**Kick-off: small six-axis robot arm**

Customers who assemble, screw and dispense on small products have outgrown their fixed machines. They want a small six-axis robot arm that runs from our present control cabinet. Please start the design.

What it must do:
- Carry 3 kg, with the load's centre up to 40 mm ahead of the tool face.
- Reach 600 mm from the base axis to the wrist centre.
- Turn at 200°/s or more at base, shoulder and elbow, and 280°/s or more at the three wrist axes. The base must turn through at least 270°.
- Enter a 200 mm gap between fixtures with its forearm.

What it must fit:
- Tool face to ISO 9409-1-31.5-4-M5.
- Benches with four M10 threads on a 160 mm square and two 8 mm dowels, on opposite edges, each 20 mm in from a bolt at diagonal corners.
- The foot stays within a 200 mm square. Parts clear of the bench may overhang.
- At most 30 kg, so that two people can lift it.
- The cabinet gives 200 V three-phase for 1,250 W of installed motors, and 24 V. It also holds the emergency stop.

Use and safety:
- Dry indoor shops, two shifts.
- The arm must not drop when power fails. One person must be able to free a trapped colleague while the emergency stop is pressed.
- The tool needs 24 V at 2 A and nine signals, brought to the forearm. Between base and forearm no cable may run outside the arm.
- Maintenance wants to look over the wearing parts without dismantling.

Business: 300 a year, in the middle of the market on cost. We are a small machine builder with our own machining. The tooling budget stretches to one expensive mould, and two fitters assemble at a bench with hand tools.

**Design reasoning**

**What the stretched arm asks**

I set the links first: 270 mm from shoulder (J2) to elbow (J3), then 340 mm along the forearm, whose axis lies 70 mm above J3. Stretched, that is 270 + √(340² + 70²) = 617 mm to the wrist centre. The tool face is another 96 mm on. With the load's centre 40 mm beyond it, the lever from J2 is 270 + √(476² + 70²) = 751 mm, so the payload alone asks 3 × 9.81 × 0.751 = 22 N m. I estimate the arm's own weight at another 40, about 62 N m in all. J3 sees 14 N m from the payload and about as much from the forearm, so 28. J5 sees 3 × 9.81 × 0.136 = 4.0 N m from the payload and, by estimate, 0.6 from the wrist itself.

Screwdriving doesn't forgive backlash. A planetary gearhead with 3 arcminutes of play would move the stretched tool face by 0.6 mm, and an ordinary one would need a separate joint bearing. Strain-wave reducers have next to no play, and their crossed-roller ring is the joint's bearing. They cost more, but they remove a bearing housing from every joint.

J1 and J2 get size 25 units, rated 65 N m and 150 peak. A 400 W motor gives 1.27 N m at 3,000 rpm. Through 101:1 at 72% that is 92 N m, so the reducer sets the limit. J3 needs 28 N m, more than a standard size 17 is rated for, so I specify the high-torque series at 31. Its 200 W motor gives 46. J4 has the same reducer, whose roller ring carries the whole forearm. Its 100 W motor gives 23 N m, far more than rolling the load needs. J5 and J6 have size 14 units rated 5 N m, with 100 and 50 W motors. The six motors add up to 1,250 W.

At 250°/s the large axes' motors run at 250 × 101 / 6 = 4,210 rpm. J4 and J5 at 320°/s need 5,390, and J6 at 420°/s and 80:1 needs 5,600. The motors are good for 6,000.

**One strong side, one side for cables**

A lower arm with two strong sides would be stiffer, but its second bearing would have to line up across two castings, and it would sit where the harness wants to pass. I make one side a casting that runs from J2's reducer to J3's. The other is a 4 mm plate that carries the cables and their cover. It is held at its middle, and nylon shoes in grooves at both joints take side pushes on it. The price is twist: the casting lies about 70 mm off the forearm's plane, which puts roughly 8 N m of torsion into it when the arm is level.

The J3 motor could sit in line with its reducer. It would then stick out to 180 mm from the centre plane, and its 1.2 kg at the elbow would add 1.7 N m to a J2 that has 3 to spare. I put it 147 mm down the arm and drive J3 by a 1:1 toothed belt. The belt cover ends at 117 mm. Belt pull at 70 N m peak is only 70 / (101 × 0.72) / 0.0191 = 50 N, for a 10 mm wide 3 mm pitch belt. Its rating is still to be checked.

J5 raises the same question, and there the brief decides. An in-line motor would end 150 mm from the centre, and the forearm would no longer enter a 200 mm gap. With the motor 132 mm back inside the fork and a 6 mm belt, the forearm is 172 mm over its covers. J1, J2, J4 and J6 have room for motors in line, which is simpler.

**Getting the cables past five joints**

A hollow reducer at J1 would let the harness rise in the middle, but would push the motor aside onto another belt. Instead the motor hangs inside a 112 mm pedestal, and the cables roll round it in an 18 mm braided hose. Between pedestal foot and turntable there are 146 mm. Low clips hold the hose's centre 12 mm off each face, so its U has a radius of (146 − 24) / 2 = 61 mm, or 3.4 hose diameters.

At J2 and J5 the cables make loose coils under the covers. At J3 they twist on the axis. At J4 they are woven flat and wind like a clock spring round a 34 mm stem. No cable of the arm's own crosses J6. Clips, saddles, grommets or a tie hold the bundle on both sides of these joints, so that plugs aren't pulled. Three leads under the forearm bring the tool its 24 V and signals.

Motor phases have a 24-way connector in the base. Everything at 24 V and below has a separate 44-way one. Each motor has a spring brake. A selector on the base picks one axis, and a sunk button above it releases that axis's brake from a supply that the emergency stop must leave live.

**Where the arm is stopped**

J1 turns a steel dog against a polyurethane ring. J2 and J3 have bare 10 mm hardened pins, which meet about 3.75 mm off their seats. At 180 MPa in the casting, a seat 33.5 mm deep bears 180 × 10 × 33.5 / (4 + 6 × 3.75 / 33.5) = 12.9 kN. The shortest J3 seat, 23 mm, bears 8.3. I estimate a laden hit at full speed at 11 and 8 kN.

**Making three hundred a year**

Milled from solid, the shoulder would start as a 17 kg block (215 mm across, 176 high). Die-casting tools won't pay at this volume. So the eight main pieces are sand castings in A356, heat-treated, with walls mostly 5 to 6 mm, 1° of draft on most faces and usually 2 mm or more of stock on faces that are machined. Flanges, disc and pedestal are turned from 6061. Base plate and dog are milled, and the input shafts turned from 42CrMo4. Caps, guard, bracket and the barrel's window are laser-cut, and the small nylon pieces are printed.

The five covers are vacuum-formed from clear PETG with 3° or more of draft, over cheap moulds. The one expensive mould goes to the J3 motor cover. It needs a flange at each end to hold the cable plate, which forming can't give, so it is moulded in clear polycarbonate with two slides.

**Putting it together**

The fitters start with the pedestal, J1 drive and turntable, and clip in the hose while all is open. Shoulder, barrel and base plate follow, then J2 and the lower arm, the elbow, the forearm and the wrist. The harness is one piece, threaded upward as the arm grows, and its plugs pass each opening one at a time. That makes a harness change slow. Belts are tensioned by sliding their motors in slots with 4 mm of travel. The connector box comes 100 mm off the base on a service loop, for wiring and to change the encoder battery. Whether hand tools can press in the stop pins, with 0.02 mm of grip, has yet to be worked out.

**Verdicts and weak spots**

- Payload: to be tested. By estimate J2 holds about 62 of 65 N m, J3 28 of 31 and J5 4.6 of 5. J2's margin is no larger than the doubt in the weights. These must be summed from the model before release; above 65, J2 needs a larger reducer. The reducers' roller rings are still to be checked for tilting loads.
- Reach: met, 617 mm.
- Speed: met by the drives, at 250, 320 and 420°/s. Cycle heating is to be tested.
- Base turn: met, 330°.
- Forearm gap: met, 172 mm.
- Tool face: met, four M5 on a 31.5 mm circle.
- Bench pattern: met, four 12 mm holes on a 160 mm square and two 8 mm ones, 20 mm in from diagonal corners.
- Supply: met for the motors, 1,250 W. At 24 V, brakes and tool take 6 × 0.3 + 2 = 3.8 A. Whether the cabinet gives that, and keeps the brake release live in an emergency stop, must be asked.
- Foot: met, 180 mm square.
- Mass: specified at 25 kg. My sum of the pieces comes nearer 27, still under 30. To be weighed.
- Power failure: each axis has a brake. J2's must hold 62 / 101 = 0.6 N m, to be confirmed with the supplier. J3 and J5 are held through their belts, so a broken belt would let them drop. Both belts must be changed at a fixed interval, which a life test must set before release.
- Freeing a person: to be tested. The button works with the emergency stop pressed if the cabinet keeps its supply live. If it freed every axis, the whole arm would fold at once, so the selector frees one at a time and the other joints hold. Its six places are marked J1 to J6 on the box. J2 alone still puts about 62 / 0.712 = 87 N at the tool face on the other hand, and whether it can manage belongs in the test. Lifting the arm also takes the reducer's friction, not yet worked out.
- Tool supply and enclosed cables: met as far as the forearm, with 12 contacts rated 2 A for two supply wires and nine signals. The tool's own lead crosses the wrist outside.
- Looking over wearing parts: partly missed. Belts and the J2 and J5 coils show through the covers. The J1 hose would be shut in, so the base barrel has a clear window, 28 mm wide and 120 high, past which turning J1 rolls the hose. Its upper run is seen from a little below, and about 120 mm next to the lower clip stay hidden, so a second window must be added there. How much of the J3 and J4 cables shows through the elbow's cover is still to be checked.
- Two-shift life: to be tested. In motion the J1 hose bends to about 3 diameters, with little to spare, so a first sample must be cycled. J4's 4 mm cables bend to 19.5 mm at the stem, about 5 diameters, which their maker must confirm. The reducers' life must be calculated from a duty cycle.
- Dry indoor use: met, as no part has to keep water out.
- Cost: not costed, which must be done before release. Tooling keeps to one expensive mould.

The J2 and J3 stops have little reserve, and a stiffer arm hits harder than I assume. J1's dog is sized for the drive's push of 150 / 0.102 = 1,470 N, not for a hit at full speed. The controller is set to bring each axis to rest within its travel, before any of them. Even so, J1's dog, post and buffer must be sized for a laden hit at full speed, and J2's and J3's pins and bosses enlarged until they bear theirs with reserve. That need is missed. The force of J1's hit has still to be worked out, and room found for the parts that bear it. J4's and J5's 6 mm stop pins need the same sum. At J3, 12 mm pins in the same places would meet at 81 − 2 arcsin(6 / 56) = 68.7°, short of its 70° of travel, so pins and bosses have to be laid out anew.

The model that follows doesn't have these larger stops. They must be in it before we release the arm.

design.py (build123d, millimetres) builds the pieces and their assembly, and ends with product, the parts list, where each made piece names the folder of its shop programs. Its other words: bodies: what moves as one, the first standing still; joins: how the copies of a body hold; joints: a tree, each at 0 in the pose drawn; couples: gears, screws, belts and cables; cables: drawn only; order: each copy with the way it comes from, and how far; show: about six seconds of the product at work; stands: false if it is held, hung or bolted down; mounted: what a wall, door or bench holds; yearly: how many are made in a year; spec: the ratings, loads, sizes and flows of such a product; drives: what moves each axis; tools: tool points with their payload. Part 1 of 5:

FILE: design.py
"""Small six-axis robot arm: 3 kg payload, 600 mm reach, six servo motors on six strain-wave reducers."""
import math
from collections import defaultdict, namedtuple
from contextlib import contextmanager
from functools import cache

from build123d import *


PX, NX, PY, NY, PZ, NZ = (1, 0, 0), (-1, 0, 0), (0, 1, 0), (0, -1, 0), (0, 0, 1), (0, 0, -1)
ORIGIN = (0, 0, 0)

# ---- Axes. The robot is laid out with its forearm toward -y, belts at -x and connector box at +x, and set down turned half round.
SITE = Rot(0, 0, 180)
J2_HEIGHT, ARM_LENGTH, ELBOW_OFFSET, FOREARM_LENGTH, WRIST_LENGTH = 302, 270, 70, 340, 96
J2 = Vector(0, 0, J2_HEIGHT)
J3 = J2 + (0, 0, ARM_LENGTH)
J4 = J3 + (0, 0, ELBOW_OFFSET)
J5 = J4 + (0, -FOREARM_LENGTH, 0)

# ---- Shop sizes
DRAFT = 1  # on the castings
COVER_DRAFT = 3  # on the formed covers
MOULD_DRAFT = 0.6  # on the moulded cover
STOCK = 2  # left on cast faces that are machined
PLAY, LARGE_PLAY = 0.04, 0.12  # taken off a spigot that slips into an H7 bore; the larger at J1 and J2
SEAT_GRIP, LIGHT_GRIP = 0.02, 0.005  # interference of a pin, and of the small bearings under their end caps
BLEND = 3  # inside corners of the castings
LEAD_IN = 0.5  # chamfer on bores, spigots and shaft ends
EDGE_BREAK = 0.3  # on the cut edges that a hand meets
PITCH = {3: 0.5, 4: 0.7, 5: 0.8, 6: 1, 8: 1, 10: 0.75, 19: 1}
CLEAR = {3: 3.4, 4: 4.5, 5: 5.5, 6: 6.6}
HEAD = {3: 5.5, 4: 7, 5: 8.5, 6: 10}
KEY = {3: 2.5, 4: 3, 5: 4, 6: 5}
DRILL_POINT = 140
DOWEL, LARGE_DOWEL = (4, 12), (6, 16)
DOWEL_SLOT, DOWEL_DEPTH = (5, DOWEL[0] + 0.02), 7  # where a pilot or another dowel locates the piece, a dowel only clocks it, in a slot that points that way
MARK_W, MARK_LENGTH, MARK_DEPTH = 1.6, 8, 2  # a pair of notches across each joint lines up at its zero

# ---- Servo motors, each with a 24 V spring brake and an absolute encoder
Servo = namedtuple("Servo", "watts frame spigot spigot_h circle screw flange shaft reach flat flat_length end_screw brake encoder length sockets lids grams")
SERVO_400 = Servo(400, 60, 50, 3, 70, 5, 7, 14, 30, 1, 14, 5, 60, 88, 110, (74, 99), (), 1550)
SERVO_200 = Servo(200, 60, 50, 3, 70, 5, 7, 11, 30, 1, 14, 4, 46, 71, 104, (38, 78), ((34, 46, 71), (22, 85, 101)), 1200)
SERVO_100 = Servo(100, 38, 30, 2.5, 45, 3, 5, 8, 25, 0.5, 12, 3, 53, 77, 96, (64, 86), (), 600)
SERVO_50 = Servo(50, 38, 30, 2.5, 45, 3, 5, 8, 25, 0.5, 12, 3, 39, 58, 82, (48, 66), (), 460)
# The motors with terminal lids have flying leads; the others have sockets. Neither plug goes into the other's socket
Plug = namedtuple("Plug", "name body nose")
PLUGS = Plug("Motor plug", (14, 11), (11, 7)), Plug("Encoder plug", (11, 11), (8, 8))
SOCKET, SOCKET_H, PLUG_H, LID_PROUD = (16, 13), 3, 8, 4.5
LATCH_W, LATCH_T, LATCH_BARB, LATCH_LIP = 5, 0.8, 0.4, 1.2

# ---- Strain-wave reducers with crossed-roller output bearings; z = 0 is the mounting face
Gear = namedtuple("Gear", "size ratio od ring_h ring_circle ring_screws pilot out_d out_circle out_screws screw length flex_d roller bore flat hub_from shaft_end web end_screw grams")
HAT_25 = Gear(25, 100, 110, 24, 102, 12, 88, 85, 77, 16, 4, 34.5, 61.4, 4, 14, 1, 8, 22, 4, 5, 1150)
HAT_17 = Gear(17, 100, 80, 19, 74, 12, 62, 60, 54, 16, 3, 27, 43.4, 2.5, 8, 0.5, 6, 17, 3, 3, 500)
HAT_14 = Gear(14, 100, 70, 13, 64, 8, 52, 49, 42, 8, 3, 18, 35.4, 1.8, 6, 0.5, 4, 11.5, 2, 3, 330)
CUP_14 = Gear(14, 80, 70, 11, 64, 8, 50, 44, 31.5, 4, 3, 21, 35.4, 2.5, 8, 0.5, -9, 3, 2.5, 3, 450)
FLEX_WALL, PILOT_H, CUP_PILOT_H, CUP_COLLAR_D, CUP_COLLAR_H, CUP_SEAM = 0.6, 2, 7, 58, 16, 7
MOTOR_SETBACK = 8  # motor face behind a hat reducer's mounting face
HOLDING_THREAD, HOLDING_POCKET = 7, (6.2, 3.5)  # two M3 screws hold each hat reducer on its flange, and their heads clock it in the casting
CORD, GROOVE_W, GROOVE_DEPTH, OUTPUT_ORING = 1.5, 2, 1.15, {25: 64, 17: 45}  # O-rings on the reducers' two faces
MOTOR_THREAD = 5  # a motor screw's length in its blind hole
SEAL_14, SEAL_8, J6_SEAL = (14, 26, 5), (8, 18, 5), (8, 30, 7)  # shaft seals: bore, outside, width
# Tool face to ISO 9409-1-31.5-4-M5
TOOL_D, TOOL_RECESS_D, TOOL_RECESS_DEPTH, TOOL_THREAD_DEPTH, TOOL_PIN_D, TOOL_PIN_DEPTH, TOOL_TURNED = 40, 20, 6, 8, 5, 7, 202

# ---- Bearings of the belt-driven input shafts: bore, outside, width. Each link turns on its reducer's crossed rollers alone
J3_BEARING, J5_BEARING = (10, 26, 12), (8, 19, 6)
J5_SPACER, SHAFT_WASHER = 5, (9, 0.8)  # J5's pair stands back to back on matched spacers, and an end screw draws it tight through the pulley

# ---- Belt stages, 3 mm pitch, 1:1
Pulley = namedtuple("Pulley", "teeth width flange_d bore flat hub_d hub nose_d nose screw screw_length screw_at recess grams")
J3_MOTOR_PULLEY = Pulley(40, 11, 44, 11, 1, 22, 8, 0, 0, 4, 10, -2, 0, 45)
J3_INPUT_PULLEY = Pulley(40, 11, 44, 8, 0.5, 13, 7.5, 0, 0, 4, 10, -2, 0, 42)
J5_MOTOR_PULLEY = Pulley(30, 8, 33, 8, 0.5, 16, 5, 0, 0, 3, 8, 0, 0, 18)
J5_INPUT_PULLEY = Pulley(30, 8, 33, 6, 0.5, 20, 6, 10.5, 4, 3, 8, 0, 2.5, 22)
BELT_PITCH, PITCH_LINE, BELT_T, PULLEY_FLANGE_T, TENSION_TRAVEL = 3, 0.38, 1.3, 1, 4
J3_CENTRES, J3_BELT_W, J3_BELT_X = 147, 10, -90
J5_CENTRES, J5_BELT_W, J5_BELT_X = 132, 6, -76
# Flanges that carry the belt-driven input shafts
Input = namedtuple("Input", "gear pulley bearing rows spacer hub_d hub_from boss_d boss_to lip_d cap_circle collar_d tail")
J3_INPUT = Input(HAT_17, J3_INPUT_PULLEY, J3_BEARING, 1, 0, 40, -8, 32, 6, 21, 33, 13, -27)
J5_INPUT = Input(HAT_14, J5_INPUT_PULLEY, J5_BEARING, 2, J5_SPACER, 34, -14.5, 26, 5, 15, 27, 10.5, -31.5)
INPUT_FLANGE_T, CAP_T = 5, 3

# ---- Base
PLATE_SIDE, PLATE_T, PLATE_CORNER, PLATE_EDGE = 180, 15, 3, 1.5
FLOOR_PITCH, FLOOR_HOLE_D, FLOOR_PIN_D, FLOOR_PIN_X = 160, 12, 8, 60
BASE_CIRCLE, BASE_BORE, HATCH_D, HATCH_DEPTH, HATCH_CIRCLE, HATCH_T = 138, 108, 124, 6, 115, 2
HATCH_BOSS_D, HATCH_BOSS_H, HATCH_BOSS_EDGE = 109, 2, 1.2
CLOCK_ANGLE = 22.5  # one dowel between two screws clocks plate, barrel and pedestal, and one disc and shoulder
BARREL_D, BARREL_TOP, BARREL_WALL, BARREL_FLOOR = 180, 176, 5, 23
HOSE_WINDOW_AT, HOSE_WINDOW, HOSE_PLATE, HOSE_SCREW_PITCH = (-86.7, 0, 101), (28, 120), (48, 128), (38, 116)  # J1's hose rolls past it; its plate stays below the dog
STUB_X, STUB_W, STUB_BOTTOM, STUB_TOP, STUB_WALL, STUB_FLANGE = 110, 124, 10, 160, 6, 10
STUB_MID, STUB_H = (STUB_BOTTOM + STUB_TOP) / 2, STUB_TOP - STUB_BOTTOM
STUB_OPENING = (80, 106)
BOX_END, BOX_EAR, BOX_RELIEF, BOX_ROOF, BOX_STEP_X, BOX_WALL, BOX_END_WALL = 193, 14, 12, 147, 168, 4.5, 7
BOX_SCREWS = [(y, STUB_MID + z) for y in (-55.5, 55.5) for z in (-68, 68)]
SOCKET_Y, SOCKET_Z, SOCKET_PLATE, SOCKET_PLATE_T, SOCKET_PLATE_R, SOCKET_SCREW_PITCH = -25, 65, 66, 10.5, 15, 48
CONNECTOR, CONNECTOR_PROUD, CONNECTOR_BODY, CONNECTOR_DEPTH, CONNECTOR_SCREW = (34, 50), 8.5, (26, 36), 20, 21.5
SIGNAL_Z, SIGNAL_POCKET, SIGNAL_SUNK, SIGNAL_WALL = 118, (60, 19), 7, 5  # all low voltages have a connector of their own, sunk in the box's end
D_SUB, D_SUB_T, D_SUB_BODY, D_SUB_DEPTH, D_SUB_PITCH, JACK_POST = (53, 12.6), 1, (41.3, 10.7), 6, 47, (4.8, 5, 6)  # D-sub, shell size 3 to IEC 60807-3
BUTTON_Y, BUTTON_D, BUTTON_THREAD, BUTTON_PROUD, BUTTON_SUNK, BUTTON_DEPTH = 26.5, 22, 19, 3.5, 2.5, 20
SELECTOR_Z, SELECTOR_D, SELECTOR_DEPTH, SELECTOR_BUSH, SELECTOR_SHAFT, SELECTOR_KEY, SELECTOR_NUT, KNOB = 35, 18, 12, (10, 9.5), (6, 18.5), (7, 2.4), (14, 2.5), (18, 12)  # under the button, it picks the axis to be freed
GUARD, GUARD_T, GUARD_Z, GUARD_SCREW_Y, GUARD_SCREW_Z = (104, 102), 2, 85, 46, 42
EARTH_AT, LUG_T, LUG_LENGTH, WASHER_T = (-26, 22), 0.8, 16, 0.8
BOARD, BOARD_T, BOARD_Z, BOARD_SCREW_Z, SPACER_H = (100, 40), 1.6, 115, 15, 10
BOARD_SCREWS = [(y, z) for y in (-GUARD_SCREW_Y, GUARD_SCREW_Y) for z in (-BOARD_SCREW_Z, BOARD_SCREW_Z)]
CELL_AT, CELL_RIVET, CELL_RIVET_D = (10, 7), (23.24, -6), 2.64  # the AA holder, Keystone 2460
BOARD_PLUGS = {"supply": (-34, -13), "brakes": (-10, -13), "backup": (14, -13), "button": (32, -13)}
GUARD_SLOT_Z = 64
BUFFER_AT, BUFFER_FOOT_D, BUFFER_H, BUFFER_RING_D = (90.5, -47), 21, 19.5, 20
BUFFER_FOOT_H = 7
BUFFER_PIN_D, BUFFER_SPIGOT = 12, 16
BUFFER_SEAT = STUB_TOP - STOCK
PEDESTAL_D, PEDESTAL_BORE, PEDESTAL_FOOT_D, PEDESTAL_FOOT_T, PEDESTAL_SPIGOT = 112, 92, 152, 12, 11
PEDESTAL_WINDOW, PEDESTAL_WINDOW_Z = (26, 42), 57

# ---- What holds the harness on both sides of each joint
Grommet = namedtuple("Grommet", "hole gap gap_r")
GUARD_GROMMET, DISC_GROMMET = Grommet((46, 20), (36.5, 8.5), 2), Grommet((32, 24), (25, 18), 9)
MOUTH_GROMMET, LEAD_GROMMET, WIRE_GROMMET = Grommet((36, 14), (27, 8), 2), Grommet((19, 19), (8, 8), 4), Grommet((8, 8), (2.4, 2.4), 1.2)
HARNESS_CLAMP, UPPER_CLAMP, RIBBON_CLAMP, LEAD_CLAMP, CLAMP_FOOT = (27, 8), (22.5, 8), (30, 3.8), (11, 3.8), 3  # the openings of the rubber-lined saddles, 0.2 lower than their cables
LOOP_R, LOOP_FIXED, LOOP_MOVING, HOSE_D, CLIP_W, CLIP_FOOT = 69.5, -67.5, -23.5, 18, 12, 3  # J1's hose and its two clips
CLIP_H, CLIP_SCREW, SUNK_HEAD = CLIP_FOOT + HOSE_D / 2, (4, 10), 2.24  # a countersunk screw keeps each clip low, and so the hose's bend wide; its head is 2.24 d across, to ISO 10642

# ---- Size 25 drive units of J1 and J2
MOTOR_PLATE_D, MOTOR_PLATE_RIM, MOTOR_PLATE_BOSS, MOTOR_POCKET_D, SPIGOT_H = 125, 8.5, 6, 83, 3
MOTOR_PLATE_T = MOTOR_PLATE_RIM + MOTOR_PLATE_BOSS
Flange = namedtuple("Flange", "gear d rim spigot circle screws recess_d recess play")
LARGE_FLANGE = Flange(HAT_25, 105, 5, 5.5, 95, 12, 62, 5, LARGE_PLAY)
J3_FLANGE, SADDLE_BOSS = Flange(HAT_17, 76, 4, 4.5, 68, 12, 8.5, 4, PLAY), (45, 4)  # a boss on it carries the elbow's saddle, and its recess is a counterbore

# ---- Turntable and shoulder
DISC_D, DISC_BOTTOM, DISC_TOP, DISC_LIP, DISC_LIP_W, DISC_CIRCLE, DISC_PILOT_D = 215, 181, 189, 3.5, 4, 202, 186
DOG_ANGLE, DOG_SPAN, DOG_R, DOG_H = 197, 15, (93.5, 104), 14.5
DOG_SCREW_SPAN, DOG_PIN_DEPTH, DISC_EARTH = 10, 9, (30, 70)
J1_FACE = DISC_TOP - LARGE_FLANGE.spigot - HAT_25.length
PEDESTAL_TOP = J1_FACE - MOTOR_PLATE_T
SKIRT_TOP, CONE_TOP, CONE_TOP_D, SHOULDER_WALL = 204, 227, 144, 5.5
DRUM_D, DRUM_FROM, DRUM_TO, DRUM_LIP_D, DRUM_MOUTH_D, DRUM_FLANGE, LIP_TO = 125, -47.5, 56, 110, 104, 12, 58
NECK_PLAN = [(0, 62.3), (26, 61.5), (42.5, 58), (43.5, 0)]  # a quarter of the neck, with its faceted front
NECK_CORNER, SHIELD_Y, SHIELD_H = 8, 63.5, 4
SHIELD = [(35, -84), (35, -58, 80), (29, -25), (0, 4)]  # half of the flat pad on the neck's front and back
DATUM_PAD = (35, 10)
J2_FACE = DRUM_FROM - MOTOR_PLATE_T
J2_STOP_R, J2_STOP_FIXED, J2_STOP_MOVING = 78, 142, 22  # angles from the vertical: the pins meet at 112.6 degrees either way, before anything else does
STOP_D, STOP_H, STOP_SEAT_D = 10, 6.5, 22  # bare hardened pins, each pressed into a boss
J2_STOP_SUNK, J3_STOP_SUNK = 33.5, 23.5  # the seats bear 13 and 8.5 kN at 180 MPa; a laden hit at full speed brings about 11 and 8
STOP_RIB, STOP_BOSS = 19.5, -49.5
BRACKET_D, BRACKET_T, BRACKET_TOP, BRACKET_SLOT_Z, BRACKET_SLIT, BRACKET_SCREW, BRACKET_BOSS = 96, 2, -24, -36.5, 6, 30.5, (9, 12)  # holds the harness in the drum's mouth

# ---- Lower arm, measured from J2
ARM_ROOT_R, ARM_TIP_R, ARM_WAIST_R, ARM_WAIST_ANGLE = 72, 46, 200, 25
ARM_IN, ARM_OUT, ARM_PAD, ARM_WEB = -60.5, -82, -57, -68
HUB_D, HUB_END, HUB_WALL, HUB_BORE, HUB_PAD_D = 127, -102, 10, 112, 131
MOTOR_PAD, TRAY_W, TRAY_FROM, TRAY_TO = (36, 200), 68, 40, 199
RIB_Y, RIB_T, RIB_H, RIB_FROM, RIB_TO = 38.5, 6, 14, 48, 168
TIP_BOSS_D, TIP_BOSS_END, J3_FACE = 90, -50.5, -68
J3_MOTOR_Z, J3_MOTOR_FACE, J3_STOP_R, J3_STOP_ANGLES = ARM_LENGTH - J3_CENTRES, -62, 56, (189, 33)  # the pins meet at 70.8 and -112.8 degrees
SIDE_PLATE_X, SIDE_PLATE_T, SIDE_ROOT_HOLE, SIDE_TIP_HOLE = 59, 4, 104, 72
KEY_HOLE_D, ARM_EARTH, SIDE_EARTH, SIDE_WIRE_HOLE = 10, (10, 166), (-24, 212), (-20, 168)  # holes to reach the J3 motor's screws, the earth screws and their wire's way
# Slide shoes on the side plate run in a groove in the shoulder's mouth and in the elbow's. They take a push or pull on the plate into the castings, past the clear cover
SHOE_GROOVE_X, SHOE_GROOVE_W, SHOE_GROOVE_DEPTH, SHOE_PLAY, SHOE_WALLS, SHOE_FOOT, SHOE_SPAN = 49, 4, 3, 0.3, (3, 4.5), (7.2, 4), 50
HOOD, HOOD_Z, HOOD_WALL, HOOD_FLANGE = (92, 98), 128.5, 2.3, 3  # J3 motor cover, over its flanges
HOOD_TUBE, HOOD_CORNER = 78, (16, 20)  # the tube is shallow, so that shoulder and forearm clear it up to the stops
HOOD_BLEND = 1.2  # half the wall, in its inside corners; the tube's outside corners have one wall more
HOOD_FLARE = 2.5  # the mouth opens behind the outer flange's root, which keeps the wall even there
HOOD_FEET = [(y, z) for y in (-41, 41) for z in (-35, 35)]
HOOD_INSERTS = [(y, z) for y in (-39.5, 39.5) for z in (-43.5, 43.5)]
BUSH_D, BUSH_FLANGE, HOOD_KEY_WAY = 5.6, (8, 1), 7  # knurled brass bushes, set hot, clamp the flanges by 0.05 and then take the screws' preload off the plastic
HARNESS_Y, CLAMP_Z, J3_SOCKET_Y, J3_SOCKET_PITCH, PANEL_PLAY = 8, (112, 159), -28, 18, 0.2  # two saddles hold the harness, and J3's flying leads end in two sockets beside them
COVER_WALL, BELT_COVER_H, CABLE_COVER_H, COVER_KNEE, COVER_DROP, COVER_EDGE_R = 2, 35, 56, 70, 17.5, 9
ARM_SCALLOPS_Z, SCALLOP_INSET, BELT_SCALLOP_W, CABLE_SCALLOP_W = (30, 231), 4.5, 8, 11

# ---- Elbow, measured from J3
ELBOW_DRUM_D, ELBOW_FROM, ELBOW_TO, ELBOW_LIP_D, ELBOW_MOUTH_D = 99, -49.5, 56, 84, 78
ELBOW_HALF, ELBOW_TOP, ELBOW_FRONT, ELBOW_CHIN, ELBOW_EDGE_R, ELBOW_WALL = 49, 123, -122.5, 18, 6, 5
ELBOW_BROW, ELBOW_PAD_W = -118, 26  # the body's front, from which a round boss and its datum pad stand out
ELBOW_TAIL, ELBOW_TAIL_Z = 72, 40
ELBOW_RECESS_D, ELBOW_RECESS_TO, BULKHEAD_Y, BULKHEAD_T, BULKHEAD_BORE = 83, -44.5, -34, 10, 62
ELBOW_SEAT = J3_FACE + HAT_17.length + J3_FLANGE.spigot
LUG_W, LUG_Z, LUG_R, LUG_EDGE_R, LUG_NUB = 18.5, (-22, 8), 71, 2.5, (18, 4.5)
CHIN_RELIEF_X, CHIN_RELIEF_Z, CHIN_RELIEF_Y, CHIN_RELIEF_D = 20.5, 15, -80, 12
LID, LID_Y, LID_H, LID_CORNER, LID_SCREW_X, LID_OPENING = (88, 162), -23, 9, 8, 29, (66, 128)
LID_KEY_WAY, LID_KEY_WAY_Y = (40, 30), -81  # lets a key reach the screws that hold the whole forearm
J4_FACE = BULKHEAD_Y - MOTOR_SETBACK
SHELF, SHELF_Z, SHELF_EARTH_X = (64, 24), 115, -27.5  # the top of the bulkhead carries a saddle and an earth screw
J3_MARK_ANGLE, J4_MARK_ANGLE = -45, 22.5

# ---- J4 output, measured along the forearm from the reducer's mounting face
J4_FLANGE_D, J4_FLANGE_T, J4_CHEEK, J4_SUNK = 66, 10, (78, 2), 3.2
STEM_D, STEM_CIRCLE, STEM_PIN_CIRCLE, STEM_GRIP = 34, 22, 24, 53  # the harness lies in a spiral round this stem
STEM_FROM = HAT_17.length + J4_FLANGE_T - PILOT_H
NECK_D, NECK_FROM, NECK_TO, NECK_CIRCLE, NECK_GRIP = 96, 81.5, 108, 80, 15.5
NECK_SCREW_ANGLES, NECK_PIN_ANGLE = (0, 45, 135, 180, 225, 315), 157.5
NECK_PILOT_D, NECK_GROOVE, NECK_GROOVE_W, NECK_GROOVE_DEPTH, NECK_SLOT_W, NECK_SLOT_SPAN = 50, 47, 12, 15, 14, 80  # a plug passes the slot
RIBBON_AT, RIBBON_T, RIBBON_SPAN, TIE_AT, TIE = 53.5, 4, 80, 90, (4.8, 1.2)
CHEEK_D, CHEEK_FROM, CHEEK_T, CHEEK_PLAY, CHEEK_RELIEF, CHEEK_POST, CHEEK_POST_ANGLES = 80, 69.5, 2, 0.4, (-14, 120), (9, 4), (100, 180, 260)  # shuts the spiral off from the stop
J4_STOP_R, J4_STOP_SUNK, J4_STOP_Y, J4_STOP_SCREW = 37, 7.5, -117.5, (6, 20)  # a pin in the neck meets a screw in the elbow at 171 degrees either way

# ---- Forearm, measured from J5
FORK_TIP_R, FORK_HALF, FORK_KNEE, FORK_ROOT, FORK_CORNER, FORK_WALL = 43.3, 45.3, 58, 77, 7, 5.5
FORK_BACK = FOREARM_LENGTH + J4_FACE - NECK_TO
FORK_BELT_SIDE, FORK_CABLE_SIDE, FORK_CHEEK, FORK_GAP, FORK_PARTING, FORK_TRAY, FORK_RIM, FORK_BACK_WALL = -66, 55, -42, 34.5, -56, -60, 7.5, 10
TONGUE_R, TONGUE_HALF = 45, 36  # the belt side carries the whole J4 face
FORK_SCREWS, FORK_PINS, FORK_BOSS_D = [(y, z) for y in (88, 173) for z in (-37.5, 37.5)], [(132, 38.5), (98, -38.5)], 11
J5_FACE, J5_MOTOR_FACE = -46.5, -54
WINDOW_AT, WINDOW, WINDOW_SCREW_PITCH, WINDOW_PLATE, WINDOW_T, WINDOW_SEAT = (-29, 138), (40, 47), (40, 57), (50, 68), 3, -43
MOTOR_HATCH, MOTOR_HATCH_Y = (84, 56), 131  # the J5 motor's plugs face forward, and are reached through the cable side
FORK_CLAMP, FORK_EARTH, FORK_HALF_BACK = (81, 16), (81, -18), FORK_BACK - 0.3
CHEEK_POCKET, CHEEK_POCKET_Y = (34, 66), 58.5
FORK_DATUM, FORK_DATUM_X, FORK_DATUM_DEPTH = 8, -47.5, 0.5  # a small flat under the J5 axis
FORE_COVER_X, FORE_COVER_TAPER, FORE_COVER_CORNER, FORE_COVER_EDGE_R, FORE_SCALLOP_Y, FORE_SCALLOP_W = 86, 8, 14, 8, 76, 7.5
FORE_COVER_HEEL, FORE_COVER_HEEL_R = 8, 35  # the covers' rear corners fall away, so that the rolled forearm clears the J3 motor cover up to the stop
# The motors are plugged inside their covers. The three leads under the forearm serve the tool, and all hang from the fork, clear of the wrist's swing
TOOL_LEADS, TOOL_LEAD_D, TOOL_LEAD_LENGTH = [(-24, J5_CENTRES, WINDOW_SEAT - WINDOW_T), (8, 114, WINDOW_SEAT), (10, J5_CENTRES, WINDOW_SEAT)], 7, 58
TOOL_THREAD, TOOL_COLLAR = 8, (10, 2)  # each lead has an M8 x 1 bush with a collar

# ---- Wrist, measured from J5
TILT_HALF_W, TILT_HALF_H, TILT_BACK, TILT_WALL, TILT_CORNER = 31.5, 41, 36, 5, 4
NOSE_D, NOSE_FROM, NOSE_FLANGE_FROM, TILT_CONE_FROM = 60, -60, -68.5, -36
J6_FACE, J6_MOTOR_FACE = CUP_14.length - WRIST_LENGTH, -53
TILT_SEAT, TILT_SEAT_WALL, TILT_PAD, TILT_PAD_Y = J5_FACE + HAT_14.length, 5, (42, 18), -47
TRUNNION_D, TRUNNION_BORE, TRUNNION_TO, TRUNNION_GAP = 63, 49, 49, 1  # it turns clear in the cable side, as a dust gap
TRUNNION_CAP_T, TRUNNION_CIRCLE, TRUNNION_EARTH = 4, 56, (-12, -13.5)
J5_STOP_R, J5_STOP_SUNK, J5_STOP_SLOT, J5_STOP_SPAN = 36, 8, (8, 6), 243  # a pin in the wrist meets the ends of a curved slot at 123 degrees either way
TAIL_H, TAIL_R, TAIL_SIDE_R, TAIL_WALL, TAIL_EAR = 35, 20, 16, 2.5, 3
TAIL_SCREWS = [(x, z) for x in (-26.5, 26.5) for z in (-35.5, 35.5)]


# ================================================================ Modelling helpers
def plane(at, way):
    """The plane through a point that faces one of the six ways; on upright planes its y is up."""
    return Plane(at, x_dir={PX: PY, NX: NY, PY: NX}.get(tuple(way), PX), z_dir=way)


def back(way):
    return tuple(-v for v in way)


def polar(r, angle):
    return r * math.cos(math.radians(angle)), r * math.sin(math.radians(angle))


def spots(at, way, points):
    return [plane(at, way).from_local_coords(p) for p in points]


def ring(at, way, circle, count, half_step=False):
    """The points of a bolt circle."""
    return spots(at, way, [polar(circle / 2, 360 / count * (k + half_step / 2)) for k in range(count)])


def corners(w, h, x=0, y=0):
    return [(x + i * w / 2, y + j * h / 2) for i in (-1, 1) for j in (-1, 1)]


def up(z):
    return 0, 0, z


def rounded(w, h, r=0, centre=(0, 0)):
    with BuildSketch() as sketch, Locations(centre):
        if 2 * r >= min(w, h):
            Circle(w / 2) if w == h else SlotOverall(max(w, h), min(w, h), rotation=90 * (h > w))
        else:
            RectangleRounded(w, h, r) if r else Rectangle(w, h)
    return sketch.sketch


def disc(d, centre=(0, 0)):
    return rounded(d, d, d / 2, centre)


def polygon(points):
    """A face through (x, y) or (x, y, corner radius) points."""
    turning = sum(a[0] * b[1] - b[0] * a[1] for a, b in zip(points, [*points[1:], points[0]]))
    with BuildSketch() as sketch:
        Polygon(*[p[:2] for p in (points if turning > 0 else points[::-1])], align=None)
        for x, y, r in (p for p in points if len(p) > 2):
            fillet(sketch.vertices().sort_by_distance((x, y, 0))[0], r)
    return sketch.sketch


def octagon(w, h, corner):
    with BuildSketch() as sketch:
        Rectangle(w, h)
        chamfer(sketch.vertices(), corner)
    return sketch.sketch


def hexagon(across_flats):
    with BuildSketch() as sketch:
        RegularPolygon(across_flats / 2, 6, major_radius=False)
    return sketch.sketch


def arc_slot(r, width, middle, span):
    """A curved slot with round ends, whose centres are "span" degrees apart."""
    with BuildSketch() as sketch:
        SlotArc(CenterArc((0, 0), r, middle - span / 2, span, mode=Mode.PRIVATE), width)
    return sketch.sketch


def pull(sketch, on, length, taper=0, both=False, mode=Mode.ADD):
    """Extrudes a sketch from a plane into the part that is being built; a taper narrows it away from the plane."""
    with BuildPart() as body:
        extrude(sketch, amount=abs(length), taper=taper)
        if both or length < 0:
            mirror(about=Plane.XY, mode=Mode.ADD if both else Mode.REPLACE)
    add(on.location * body.part, mode=mode)


def sink(sketch, on, depth, taper=DRAFT, r=BLEND):
    """Like pull, for a cast pocket with draft and a rounded floor."""
    with BuildPart() as room:
        extrude(sketch, amount=abs(depth), taper=taper)
        fillet(room.edges().group_by(Axis.Z)[-1], r)
        if depth < 0:
            mirror(about=Plane.XY, mode=Mode.REPLACE)
    add(on.location * room.part, mode=Mode.SUBTRACT)


def broken(section, size=LEAD_IN):
    """A turned section (r, z), listed anticlockwise, with its outside corners chamfered."""
    points = []
    for before, here, after in zip([section[-1], *section], section, [*section[1:], section[0]]):
        a, b = Vector(before) - Vector(here), Vector(after) - Vector(here)
        if here[0] and b.cross(a).Z > 0 and abs(a.dot(b)) < 1e-6 and min(a.length, b.length) > 2.2 * size:
            points += [tuple(Vector(here) + side.normalized() * size)[:2] for side in (a, b)]
        else:
            points.append(here)
    return points


def stepped(outside, inside=()):
    """The section of a turned piece from its steps (diameter, from z, to z), each list rising in z."""
    bore = [(d / 2, z) for d, low, high in reversed(inside or [(0, outside[0][1], outside[-1][2])]) for z in (high, low)]
    return broken([(d / 2, z) for d, low, high in outside for z in (low, high)] + bore)


def turn(section, at=ORIGIN, way=PZ, mode=Mode.ADD):
    """Revolves a section (r, z) about the axis through a point."""
    with BuildPart() as body:
        revolve(Plane.XZ * polygon(section), Axis.Z)
    add(plane(at, way).location * body.part, mode=mode)


def skim(at, way):
    """Faces off all that stands beyond a plane."""
    pull(rounded(900, 900), plane(at, way), 60, mode=Mode.SUBTRACT)


# Machined features. Each starts on the face that "way" points out of; "over" is the stock that stands above that face.
Holes = namedtuple("Holes", "note points way d depth kind through seat over", defaults=("drill", True, None, 0))
Bore = namedtuple("Bore", "note at way d depth fit lead over", defaults=(False, LEAD_IN, 0))
Pocket = namedtuple("Pocket", "note at way outline depth over", defaults=(0,))


def clearance(note, points, way, screw, depth, sunk=0, over=0):
    return Holes(note, points, way, CLEAR[screw], depth, seat=(HEAD[screw] + 1, sunk) if sunk or over else None, over=over)


def tapped(note, points, way, screw, depth, through=False, seat=None, over=0):
    return Holes(note, points, way, screw, depth, "tap", through, seat, over)


def reamed(note, points, way, d, depth, through=False, seat=None, over=0):
    return Holes(note, points, way, d, depth, "ream", through, seat, over)


def dowel_slots(note, at, way, points, toward=(0, 0)):
    """Slots at points of a face, which all point at the pilot or dowel that locates the piece."""
    with BuildSketch() as slots:
        for x, y in points:
            with Locations((x, y)):
                SlotOverall(*DOWEL_SLOT, rotation=math.degrees(math.atan2(toward[1] - y, toward[0] - x)))
    return Pocket(note, at, way, slots.sketch, DOWEL_DEPTH)


def zero_mark(axis_at, way, r, angle, depth=MARK_DEPTH):
    """A radial notch in a face, across its edge at that radius."""
    return Pocket("zero mark", axis_at, way, rounded(MARK_LENGTH, MARK_W, MARK_W, (r, 0)).rotate(Axis.Z, angle), depth)


def holding_points(gear, at, way):
    """Two places between a hat reducer's ring screws. They are not opposite, so the drive goes in one way only."""
    step = 360 / gear.ring_screws
    first = 0 if gear.ring_screws == 12 else step / 2
    return spots(at, way, [polar(gear.ring_circle / 2, angle) for angle in (first, first + 180 - step)])


def holding_pockets(gear, at, way):
    return Holes("pockets for the holding screws", holding_points(gear, at, way), way, *HOLDING_POCKET, through=False)


def clamp_screws(clamp, x=0, y=0):
    return [(x + s * (clamp[0] / 2 + 5), y) for s in (-1, 1)]


def grommet_hole(grommet, centre=(0, 0)):
    return rounded(*grommet.hole, grommet.hole[1], centre)


def pilot_hole(holes):
    """Diameter and full depth of the drilled hole."""
    if holes.kind == "tap":
        return holes.d - PITCH[holes.d], holes.depth + 2.5 * PITCH[holes.d] * (not holes.through)
    if holes.kind == "ream":
        return round(holes.d - 0.2, 1), holes.depth + (not holes.through)
    return holes.d, holes.depth


def machine(features):
    """Cuts holes, bores and pockets into the part that is being built."""
    for f in features:
        if isinstance(f, Pocket):
            pull(f.outline, plane(f.at, f.way).offset(f.over), -f.depth - f.over, mode=Mode.SUBTRACT)
        elif isinstance(f, Bore):
            r = f.d / 2
            mouth = [(r, -f.lead), (r + f.lead, 0), (r + f.lead, 0.01)] if f.lead else [(r, f.over)]
            turn([(0, -f.depth), (r, -f.depth), *mouth, (0, mouth[-1][1])], f.at, f.way, Mode.SUBTRACT)
        else:
            drill, deep = pilot_hole(f)
            r, top = f.d / 2, f.over + 0.01
            tip = [(0, -deep - 1), (r, -deep - 1)] if f.through else [(0, -deep - drill / 2 / math.tan(math.radians(DRILL_POINT / 2))), (drill / 2, -deep)]
            step = [(drill / 2, -f.depth), (r, -f.depth)] if drill < f.d and not f.through else []
            mouth = [(r, -f.seat[1]), (f.seat[0] / 2, -f.seat[1]), (f.seat[0] / 2, top)] if f.seat else [(r, top)]
            with BuildPart(mode=Mode.PRIVATE) as tool:
                turn([*tip, *step, *mouth, (0, top)])
            add([plane(p, f.way).location * tool.part for p in f.points], mode=Mode.SUBTRACT)


def sockets(points, way, d, depth):
    """Plain flat-bottomed holes, for bought parts."""
    with Locations(*[plane(p, way).location for p in points]):
        Cylinder(d / 2, depth, align=(Align.CENTER, Align.CENTER, Align.MAX), mode=Mode.SUBTRACT)


# ================================================================ Base
BASE_PIN = polar(BASE_CIRCLE / 2, CLOCK_ANGLE)
BASE_PIN_PROUD = (LARGE_DOWEL[1] - BARREL_FLOOR + PLATE_T) / 2
PLATE_WORK = [
    reamed("clocking pin", [Vector(*BASE_PIN, PLATE_T)], PZ, LARGE_DOWEL[0], BASE_PIN_PROUD + 1),
    Bore("cover recess", ORIGIN, NZ, HATCH_D, HATCH_DEPTH),
    Bore("pilot bore", up(PLATE_T), PZ, BASE_BORE, PLATE_T - HATCH_DEPTH, True),
    Holes("floor bolts", spots(up(PLATE_T), PZ, corners(FLOOR_PITCH, FLOOR_PITCH)), PZ, FLOOR_HOLE_D, PLATE_T),
    reamed("floor pins", [Vector(s * FLOOR_PIN_X, -s * FLOOR_PITCH / 2, PLATE_T) for s in (1, -1)], PZ, FLOOR_PIN_D, PLATE_T, True),
    clearance("barrel screws", ring(ORIGIN, NZ, BASE_CIRCLE, 8), NZ, 6, PLATE_T, sunk=7),
    tapped("cover screws", ring(up(HATCH_DEPTH), NZ, HATCH_CIRCLE, 4), NZ, 3, PLATE_T - HATCH_DEPTH, True),
]


def make_base_plate():
    with BuildPart() as plate:
        extrude(rounded(PLATE_SIDE, PLATE_SIDE, PLATE_CORNER), amount=PLATE_T)
        chamfer(plate.edges().filter_by(Plane.XY), PLATE_EDGE)
        machine(PLATE_WORK)
    return plate.part


HATCH_WORK = [clearance("cover screws", ring(ORIGIN, NZ, HATCH_CIRCLE, 4), NZ, 3, HATCH_T + HATCH_BOSS_H)]


def make_bottom_cover():
    """z = 0 is its seat; its raised middle faces the floor."""
    with BuildPart() as cover:
        extrude(disc(HATCH_D - 1), amount=HATCH_T)
        pull(disc(HATCH_BOSS_D), Plane.XY.offset(HATCH_T), HATCH_BOSS_H)
        chamfer(cover.edges().group_by(Axis.Z)[-1], HATCH_BOSS_EDGE)
        machine(HATCH_WORK)
    return cover.part


@cache
def barrel_blank():
    """The barrel and the stub for the connector box, parted on y = 0."""
    with BuildPart() as blank:
        turn([(0, 0), (BARREL_D / 2, 0), (BARREL_D / 2, BARREL_TOP + 10), (0, BARREL_TOP + 10)])
        pull(rounded(220, BARREL_TOP - PLATE_T + 7, 0, (0, (BARREL_TOP + PLATE_T) / 2)), Plane.XZ, 100, DRAFT, True, Mode.INTERSECT)
        with BuildPart():
            lip, low, high = PLATE_SIDE / 2 + 1.2, STUB_BOTTOM - 0.6, STUB_TOP + 0.6
            pull(polygon([(40, PLATE_T + 0.9), (lip, PLATE_T + 0.9), (lip, low), (STUB_X + 3, low), (STUB_X + 3, high), (40, high)]), Plane.XZ, STUB_W / 2, DRAFT, True)
            fillet(edges().filter_by(Axis.X).filter_by(lambda e: abs(e.center().Y) > 1 and abs(e.center().Z - PLATE_T) > 3), 3)
    return blank.part


@cache
def barrel_room():
    """Inside."""
    inside, floor = BARREL_D / 2 - BARREL_WALL, BARREL_FLOOR + STOCK
    with BuildPart() as room:
        turn([(0, PLATE_T - 25), (BASE_BORE / 2 - STOCK, PLATE_T - 25), (BASE_BORE / 2 - STOCK, floor), (inside, floor, 4), (inside, BARREL_TOP + 25), (0, BARREL_TOP + 25)])
        height = STUB_TOP - STUB_WALL - floor - 3
        pull(rounded(STUB_W - 2 * STUB_WALL, height, 6, (0, floor + 3 + height / 2)), Plane.YZ.offset(30), STUB_X - STUB_FLANGE - 30)
        fillet(room.faces().sort_by(Axis.X)[-1].edges(), BLEND)
        pull(rounded(24, 24, 8, (BUFFER_AT[0] + 1, BUFFER_AT[1] - 1)), Plane.XY.offset(STUB_TOP - 25), 25, mode=Mode.SUBTRACT)
        pull(rounded(*STUB_OPENING, 8, (0, STUB_MID)), Plane.YZ.offset(STUB_X - STUB_FLANGE - 5), 40)
    return room.part


GUARD_SCREWS = [(y, GUARD_SCREW_Z) for y in (-GUARD_SCREW_Y, GUARD_SCREW_Y)]
SPACERS = [(y, BOARD_Z + z) for y, z in BOARD_SCREWS]
HOSE_SCREWS = corners(*HOSE_SCREW_PITCH)
BARREL_WORK = [
    Pocket("joint face", up(PLATE_T), NZ, disc(BARREL_D + 1), 0, 6),
    Bore("pedestal seat", up(BARREL_FLOOR + STOCK), PZ, PEDESTAL_FOOT_D + 4, STOCK, lead=0, over=1),
    Bore("pilot bore", up(PLATE_T), NZ, BASE_BORE, BARREL_FLOOR - PLATE_T, True),
    clearance("pedestal screws", ring(up(PLATE_T), NZ, BASE_CIRCLE, 8), NZ, 6, BARREL_FLOOR - PLATE_T),
    reamed("clocking pin", [Vector(*BASE_PIN, PLATE_T)], NZ, LARGE_DOWEL[0] - SEAT_GRIP, BARREL_FLOOR - PLATE_T, True),
    reamed("buffer post", [Vector(*BUFFER_AT, BUFFER_SEAT)], PZ, BUFFER_PIN_D, BUFFER_SPIGOT + 1, seat=(BUFFER_FOOT_D + 1, 0), over=3),
    zero_mark(up(BARREL_TOP), PZ, (BARREL_D - BARREL_WALL) / 2, 180),
    tapped("box screws", spots((STUB_X, 0, 0), PX, BOX_SCREWS), PX, 4, 9),
    tapped("board spacers", spots((STUB_X, 0, 0), PX, SPACERS), PX, 3, STUB_FLANGE, True),
    tapped("guard screws", spots((STUB_X, 0, 0), PX, GUARD_SCREWS), PX, 4, STUB_FLANGE, True),
    tapped("earth screw", [Vector(STUB_X, *EARTH_AT)], PX, 4, STUB_FLANGE),
    Pocket("seat of the hose window", HOSE_WINDOW_AT, NX, rounded(HOSE_PLATE[0] + 1, HOSE_PLATE[1] + 1, 4.5), 0, 5),
    Pocket("hose window", HOSE_WINDOW_AT, NX, rounded(*HOSE_WINDOW, 6), 4),
    tapped("hose window screws", spots(HOSE_WINDOW_AT, NX, HOSE_SCREWS), NX, 3, 4.5, True),
]


def make_base_barrel():
    with BuildPart() as barrel:
        add(barrel_blank())
        add(barrel_room(), mode=Mode.SUBTRACT)
        skim(up(BARREL_TOP), PZ)
        skim((STUB_X, 0, 0), PX)
        machine(BARREL_WORK)
    return barrel.part


def make_hose_window():
    """Shows J1's hose as it rolls past."""
    with BuildPart() as plate:
        with BuildSketch():
            RectangleRounded(*HOSE_PLATE, 4)
            with Locations(*HOSE_SCREWS):
                Circle(CLEAR[3] / 2, mode=Mode.SUBTRACT)
        extrude(amount=WINDOW_T)
    return plate.part


@cache
def box_blank():
    """The connector box, parted at its open face; it shares the barrel's origin."""
    length, start = BOX_END - STUB_X + 2 * STOCK, STUB_X - STOCK
    with BuildPart() as blank:
        pull(rounded(STUB_W, STUB_H - 1, 3, (0, STUB_MID)), Plane.YZ.offset(start), length, 1.2)
        for y, z in corners(STUB_W, STUB_H - 1, 0, STUB_MID):
            pull(rounded(2 * BOX_RELIEF + 3, 2 * BOX_RELIEF + 3, 6.5, (y, z)), Plane.YZ.offset(start + length), -(length - STOCK - BOX_EAR), 1.2, mode=Mode.SUBTRACT)
        step = [(BOX_STEP_X - 2, STUB_TOP + 4), (BOX_STEP_X + 4, BOX_ROOF, 3), (BOX_END + 10, BOX_ROOF - 0.7), (BOX_END + 10, STUB_TOP + 4)]
        pull(polygon(step), Plane.XZ, STUB_W, both=True, mode=Mode.SUBTRACT)
    return blank.part


@cache
def box_room():
    """Inside."""
    half, low, high = STUB_W / 2 - BOX_WALL, STUB_BOTTOM + BOX_WALL + 0.5, BOX_ROOF - BOX_WALL + 0.5
    section = [(half - 19, low, 5), (half, low + 19, 5), (half, high, 6), (-half, high, 6), (-half, low + 19, 5), (19 - half, low, 5)]
    with BuildPart() as room:
        pull(polygon(section), Plane.YZ.offset(STUB_X - STOCK), BOX_END - BOX_END_WALL - STUB_X + STOCK, 1.2)
        fillet(room.faces().sort_by(Axis.X)[-1].edges(), 2)
        pull(rounded(2 * (half - BOX_RELIEF), 40, 6, (0, STUB_TOP - BOX_WALL - 20.5)), Plane.YZ.offset(STUB_X - STOCK), BOX_STEP_X - STUB_X - 3, 1.2)
        pull(rounded(SIGNAL_POCKET[0] + 10, SIGNAL_POCKET[1] + 10, 8, (SOCKET_Y, SIGNAL_Z)), Plane.YZ.offset(BOX_END - SIGNAL_SUNK), -SIGNAL_WALL, 10, mode=Mode.SUBTRACT)
        extrude(room.faces().sort_by(Axis.X)[0], amount=25, taper=3)  # the core's print
    return room.part


SOCKET_AT = Vector(BOX_END, SOCKET_Y, SOCKET_Z)
SOCKET_SCREWS = corners(SOCKET_SCREW_PITCH, SOCKET_SCREW_PITCH)
SIGNAL_AT, SIGNAL_SCREWS = Vector(BOX_END - SIGNAL_SUNK, SOCKET_Y, SIGNAL_Z), [(s * D_SUB_PITCH / 2, 0) for s in (-1, 1)]
BOX_WORK = [
    Pocket("signal connector's pocket", SIGNAL_AT + (SIGNAL_SUNK, 0, 0), PX, rounded(*SIGNAL_POCKET, 4), SIGNAL_SUNK),
    Pocket("signal connector's window", SIGNAL_AT, PX, rounded(D_SUB_BODY[0] + 0.4, D_SUB_BODY[1] + 0.4, 3.5), SIGNAL_WALL + 0.5),
    tapped("jack posts", spots(SIGNAL_AT, PX, SIGNAL_SCREWS), PX, 3, SIGNAL_WALL, True),
    Pocket("connector window", SOCKET_AT, PX, rounded(CONNECTOR_BODY[0] + 6, CONNECTOR_BODY[1] + 6, 6), BOX_END_WALL + 0.5),
    tapped("connector plate screws", spots(SOCKET_AT, PX, SOCKET_SCREWS), PX, 4, BOX_END_WALL, True),
    tapped("brake release button", [Vector(BOX_END, BUTTON_Y, SOCKET_Z)], PX, BUTTON_THREAD, BOX_END_WALL, True),
    Holes("axis selector", [Vector(BOX_END, BUTTON_Y, SELECTOR_Z)], PX, SELECTOR_BUSH[0] + 0.2, BOX_END_WALL),
    Holes("key of the axis selector", [Vector(BOX_END, BUTTON_Y, SELECTOR_Z - SELECTOR_KEY[0])], PX, SELECTOR_KEY[1] + 0.2, BOX_END_WALL),
    clearance("box screws", spots((STUB_X, 0, 0), NX, BOX_SCREWS), NX, 4, BOX_EAR),
]


def make_connector_box():
    with BuildPart() as box:
        add(box_blank())
        add(box_room(), mode=Mode.SUBTRACT)
        skim((STUB_X, 0, 0), NX)
        skim((BOX_END, 0, 0), PX)
        machine(BOX_WORK)
    return box.part


CONNECTOR_SCREWS = [(0, s * CONNECTOR_SCREW) for s in (-1, 1)]
SOCKET_PLATE_WORK = [
    Pocket("connector window", up(SOCKET_PLATE_T), PZ, rounded(CONNECTOR_BODY[0] + 0.4, CONNECTOR_BODY[1] + 0.4, 4), SOCKET_PLATE_T),
    clearance("plate screws", spots(up(SOCKET_PLATE_T), PZ, SOCKET_SCREWS), PZ, 4, SOCKET_PLATE_T, sunk=4.5),
    tapped("connector screws", spots(up(SOCKET_PLATE_T), PZ, CONNECTOR_SCREWS), PZ, 3, SOCKET_PLATE_T, True),
]


def make_connector_plate():
    with BuildPart() as plate:
        extrude(rounded(SOCKET_PLATE, SOCKET_PLATE, SOCKET_PLATE_R), amount=SOCKET_PLATE_T)
        machine(SOCKET_PLATE_WORK)
    return plate.part


def make_cable_guard():
    """Keeps the J1 loop out of the box, and carries the board."""
    with BuildPart() as guard:
        with BuildSketch():
            RectangleRounded(*GUARD, 6)
            with Locations((SOCKET_Y, GUARD_SLOT_Z - GUARD_Z)):
                SlotOverall(*GUARD_GROMMET.hole, rotation=90, mode=Mode.SUBTRACT)
            for screw, points in ((3, SPACERS), (4, GUARD_SCREWS)):
                with Locations(*[(y, z - GUARD_Z) for y, z in points]):
                    Circle(CLEAR[screw] / 2, mode=Mode.SUBTRACT)
        extrude(amount=GUARD_T)
    return guard.part


def make_brake_board():
    """The release's fuse, the brakes' clamps and the encoders' backup cell."""
    with BuildPart() as board:
        with BuildSketch():
            Rectangle(*BOARD)
            with Locations(*BOARD_SCREWS):
                Circle(1.6, mode=Mode.SUBTRACT)
            with Locations(*[Vector(CELL_AT) + Vector(CELL_RIVET) * s for s in (-1, 1)]):
                Circle(CELL_RIVET_D / 2, mode=Mode.SUBTRACT)
        extrude(amount=BOARD_T)
    return board.part


BUFFER_SECTION = stepped([(BUFFER_PIN_D + 2 * SEAT_GRIP, -BUFFER_SPIGOT, 0), (BUFFER_FOOT_D, 0, BUFFER_FOOT_H), (BUFFER_PIN_D, BUFFER_FOOT_H, BUFFER_H)])


def make_buffer_post():
    with BuildPart() as post:
        turn(BUFFER_SECTION)
    return post.part


# The pedestal's z = 0 is the underside of its foot
PEDESTAL_H = PEDESTAL_TOP - BARREL_FLOOR

PEDESTAL_SECTION = stepped([(BASE_BORE - LARGE_PLAY, -PEDESTAL_SPIGOT, 0), (PEDESTAL_FOOT_D, 0, PEDESTAL_FOOT_T), (PEDESTAL_D, PEDESTAL_FOOT_T, PEDESTAL_H)],
                           [(PEDESTAL_BORE, -PEDESTAL_SPIGOT, PEDESTAL_H)])
PEDESTAL_WORK = [
    tapped("reducer screws", ring(up(PEDESTAL_H), PZ, HAT_25.ring_circle, HAT_25.ring_screws, True), PZ, 4, 13),
    holding_pockets(HAT_25, up(PEDESTAL_H), PZ),
    tapped("base screws", ring(ORIGIN, NZ, BASE_CIRCLE, 8), NZ, 6, PEDESTAL_FOOT_T, True),
    reamed("clocking pin", [Vector(BASE_PIN)], NZ, LARGE_DOWEL[0], BASE_PIN_PROUD + 1),
    tapped("hose clip screw", [Vector(polar(LOOP_R, LOOP_FIXED))], NZ, 4, PEDESTAL_FOOT_T, True),
    Pocket("window for the J1 plugs", (PEDESTAL_D / 2, 0, PEDESTAL_WINDOW_Z - BARREL_FLOOR), PX, rounded(*PEDESTAL_WINDOW, 7), 13),
]


def make_pedestal():
    with BuildPart() as pedestal:
        turn(PEDESTAL_SECTION)
        machine(PEDESTAL_WORK)
    return pedestal.part


# ================================================================ Pieces round the reducers; z = 0 is the reducer's mounting face
def oring_bore(gear):
    return gear.pilot + 2


def band(middle, width):
    with BuildSketch() as outline:
        Circle((middle + width) / 2)
        Circle((middle - width) / 2, mode=Mode.SUBTRACT)
    return outline.sketch


def groove(gear):
    return Pocket("O-ring groove", ORIGIN, PZ, band(oring_bore(gear) + CORD, GROOVE_W), GROOVE_DEPTH)


def output_groove(gear, z):
    return Pocket("O-ring groove", up(z), NZ, band(OUTPUT_ORING[gear.size] + CORD, GROOVE_W), GROOVE_DEPTH)


def ring_holes(gear, z, way=PZ):
    return ring(up(z), way, gear.ring_circle, gear.ring_screws, gear.ring_screws == 12)


def out_holes(gear, z, way=PZ):
    return ring(up(z), way, gear.out_circle, gear.out_screws, True)


def motor_holes(servo, at, way):
    return ring(at, way, servo.circle, 4, True)


def motor_bores(servo, seal, pocket_d, bottom):
    """Inside a motor flange: pocket, motor pilot, shaft hole and seal seat."""
    floor, seat = -MOTOR_SETBACK + servo.spigot_h + 0.5, PILOT_H - seal[2]
    return [(pocket_d, bottom, -MOTOR_SETBACK), (servo.spigot, -MOTOR_SETBACK, floor), (servo.shaft + 4, floor, seat), (seal[1], seat, PILOT_H)]


def motor_flange_work(gear, servo, thickness):
    return [groove(gear),
            clearance("reducer screws", ring_holes(gear, 0), PZ, gear.screw, thickness),
            clearance("holding screws", holding_points(gear, ORIGIN, PZ), PZ, 3, thickness),
            tapped("motor screws", motor_holes(servo, up(-MOTOR_SETBACK), NZ), NZ, servo.screw, MOTOR_THREAD + 1.5 * PITCH[servo.screw])]


def motor_plate_section(rim_d):
    spigot = (PEDESTAL_BORE - LARGE_PLAY, -MOTOR_PLATE_T - SPIGOT_H, -MOTOR_PLATE_T)
    return stepped([spigot, (rim_d, -MOTOR_PLATE_T, -MOTOR_PLATE_BOSS), (HAT_25.od, -MOTOR_PLATE_BOSS, 0), (HAT_25.pilot - PLAY, 0, PILOT_H)],
                   motor_bores(SERVO_400, SEAL_14, MOTOR_POCKET_D, -MOTOR_PLATE_T - SPIGOT_H))


MOTOR_PLATE_WORK = motor_flange_work(HAT_25, SERVO_400, MOTOR_PLATE_T)


def motor_plate(rim_d):
    with BuildPart() as plate:
        turn(motor_plate_section(rim_d))
        machine(MOTOR_PLATE_WORK)
    return plate.part


def make_motor_plate():
    """Joins motor and reducer at J2."""
    return motor_plate(MOTOR_PLATE_D)


def make_j1_motor_flange():
    """The same at J1, no wider than the pedestal, so that the hose rolls past it."""
    return motor_plate(PEDESTAL_D)


J4_INPUT_SECTION = stepped([(BULKHEAD_BORE - PLAY, -MOTOR_SETBACK - SPIGOT_H, -MOTOR_SETBACK), (HAT_17.od, -MOTOR_SETBACK, 0), (HAT_17.pilot - PLAY, 0, PILOT_H)],
                           motor_bores(SERVO_100, SEAL_8, 54, -MOTOR_SETBACK - SPIGOT_H))
J4_INPUT_WORK = motor_flange_work(HAT_17, SERVO_100, MOTOR_SETBACK)


def make_j4_input_flange():
    with BuildPart() as flange:
        turn(J4_INPUT_SECTION)
        machine(J4_INPUT_WORK)
    return flange.part


SADDLE_SEAT = J3_FLANGE.spigot + J3_FLANGE.rim + SADDLE_BOSS[1]


def output_flange_section(f):
    """z = 0 is the reducer's output face."""
    top = f.spigot + f.rim
    outside = [(f.gear.out_d - f.play, 0, f.spigot), (f.d, f.spigot, top)]
    if f is J3_FLANGE:
        return stepped([*outside, (SADDLE_BOSS[0], top, SADDLE_SEAT)])
    return stepped(outside, [(0, 0, top - f.recess), (f.recess_d, top - f.recess, top)])


def output_flange_work(f):
    top = f.spigot + f.rim
    middle = [tapped("air release screw", [Vector(up(top - f.recess))], PZ, 4, top - f.recess, True)]
    if f is J3_FLANGE:
        middle = [tapped("air release screw", [Vector(up(SADDLE_SEAT))], PZ, 4, SADDLE_SEAT, True, (f.recess_d, f.recess + SADDLE_BOSS[1])),
                  tapped("saddle screws", spots(up(SADDLE_SEAT), PZ, clamp_screws(UPPER_CLAMP)), PZ, 3, 7)]
    return [output_groove(f.gear, 0),
            clearance("reducer screws", out_holes(f.gear, top), PZ, f.gear.screw, top),
            clearance("link screws", ring(up(top), PZ, f.circle, f.screws), PZ, f.gear.screw, f.rim), *middle]


def output_flange(f):
    with BuildPart() as flange:
        turn(output_flange_section(f))
        machine(output_flange_work(f))
    return flange.part


def make_large_output_flange():
    return output_flange(LARGE_FLANGE)


def make_j3_output_flange():
    return output_flange(J3_FLANGE)


def bearings_to(stage):
    return stage.hub_from + stage.rows * stage.bearing[2] + stage.spacer


def bearing_flange_section(stage):
    gear = stage.gear
    outside = [(stage.hub_d - PLAY, stage.hub_from, -INPUT_FLANGE_T), (gear.od, -INPUT_FLANGE_T, 0), (gear.pilot - PLAY, 0, PILOT_H)]
    return stepped([*outside, (stage.boss_d, PILOT_H, stage.boss_to)], [(stage.bearing[1] - LIGHT_GRIP, stage.hub_from, bearings_to(stage)), (stage.lip_d, bearings_to(stage), stage.boss_to)])


def bearing_flange_work(stage):
    return [groove(stage.gear),
            clearance("reducer screws", ring_holes(stage.gear, 0), PZ, stage.gear.screw, INPUT_FLANGE_T),
            clearance("holding screws", holding_points(stage.gear, ORIGIN, PZ), PZ, 3, INPUT_FLANGE_T),
            tapped("end cap screws", ring(up(stage.hub_from), NZ, stage.cap_circle, 4), NZ, 3, 6)]


def bearing_flange(stage):
    with BuildPart() as flange:
        turn(bearing_flange_section(stage))
        machine(bearing_flange_work(stage))
    return flange.part


def make_j3_bearing_flange():
    return bearing_flange(J3_INPUT)


def make_j5_bearing_flange():
    return bearing_flange(J5_INPUT)


def end_cap(stage):
    with BuildPart() as cap:
        with BuildSketch():
            Circle((stage.cap_circle + CLEAR[3]) / 2 + 1.3)
            Circle(stage.lip_d / 2, mode=Mode.SUBTRACT)
        extrude(amount=CAP_T)
        machine(end_cap_work(stage))
    return cap.part


def end_cap_work(stage):
    return [clearance("cap screws", ring(up(CAP_T), PZ, stage.cap_circle, 4), PZ, 3, CAP_T)]


def make_j3_end_cap():
    return end_cap(J3_INPUT)


def make_j5_end_cap():
    return end_cap(J5_INPUT)


def input_shaft_section(stage):
    gear, journal_from = stage.gear, stage.hub_from + 0.3
    return stepped([(stage.pulley.bore - 0.02, stage.tail, journal_from), (stage.bearing[0] + LIGHT_GRIP, journal_from, bearings_to(stage)),
                    (stage.collar_d, bearings_to(stage), gear.hub_from), (gear.bore - 0.02, gear.hub_from, gear.shaft_end)])


def input_shaft_work(stage):
    gear, pulley = stage.gear, stage.pulley
    return [Pocket("flat for the wave generator", (0, gear.bore / 2, gear.shaft_end), PY, rounded(30, 2 * (gear.shaft_end - gear.hub_from - 1)), gear.flat),
            Pocket("flat for the pulley", (0, pulley.bore / 2, stage.tail), PY, rounded(30, 2 * pulley.width), pulley.flat),
            tapped("end screw", [Vector(up(gear.shaft_end))], PZ, gear.end_screw, 7),
            *[tapped("pulley screw", [Vector(up(stage.tail))], NZ, 3, 8)] * bool(pulley.recess)]


def input_shaft(stage):
    with BuildPart() as shaft:
        turn(input_shaft_section(stage))
        machine(input_shaft_work(stage))
    return shaft.part


def make_j3_input_shaft():
    return input_shaft(J3_INPUT)


def make_j5_input_shaft():
    return input_shaft(J5_INPUT)


def nut_plate_work(servo):
    return [tapped("motor screws", motor_holes(servo, up(servo.screw), PZ), PZ, servo.screw, servo.screw, True)]


def nut_plate(servo):
    """Takes a motor's four screws behind the slots that tension its belt."""
    with BuildPart() as plate:
        with BuildSketch():
            RectangleRounded(servo.frame + 2, servo.frame + 2, 5)
            Circle(servo.spigot / 2 - 3, mode=Mode.SUBTRACT)
        extrude(amount=servo.screw)
        machine(nut_plate_work(servo))
    return plate.part


def make_j3_nut_plate():
    return nut_plate(SERVO_200)


def make_j5_nut_plate():
    return nut_plate(SERVO_100)


def tension_slots(servo, at, way, depth, upright):
    """Slots for a motor's pilot and screws."""
    def slot(d, centre=(0, 0)):
        return rounded(d + TENSION_TRAVEL * (not upright), d + TENSION_TRAVEL * upright, d / 2, centre)
    side = servo.circle / math.sqrt(2)
    return [Pocket("slot for the motor pilot", at, way, slot(servo.spigot + 0.4), depth),
            Pocket("slots for the motor screws", at, way, Sketch() + [slot(CLEAR[servo.screw], c) for c in corners(side, side)], depth)]
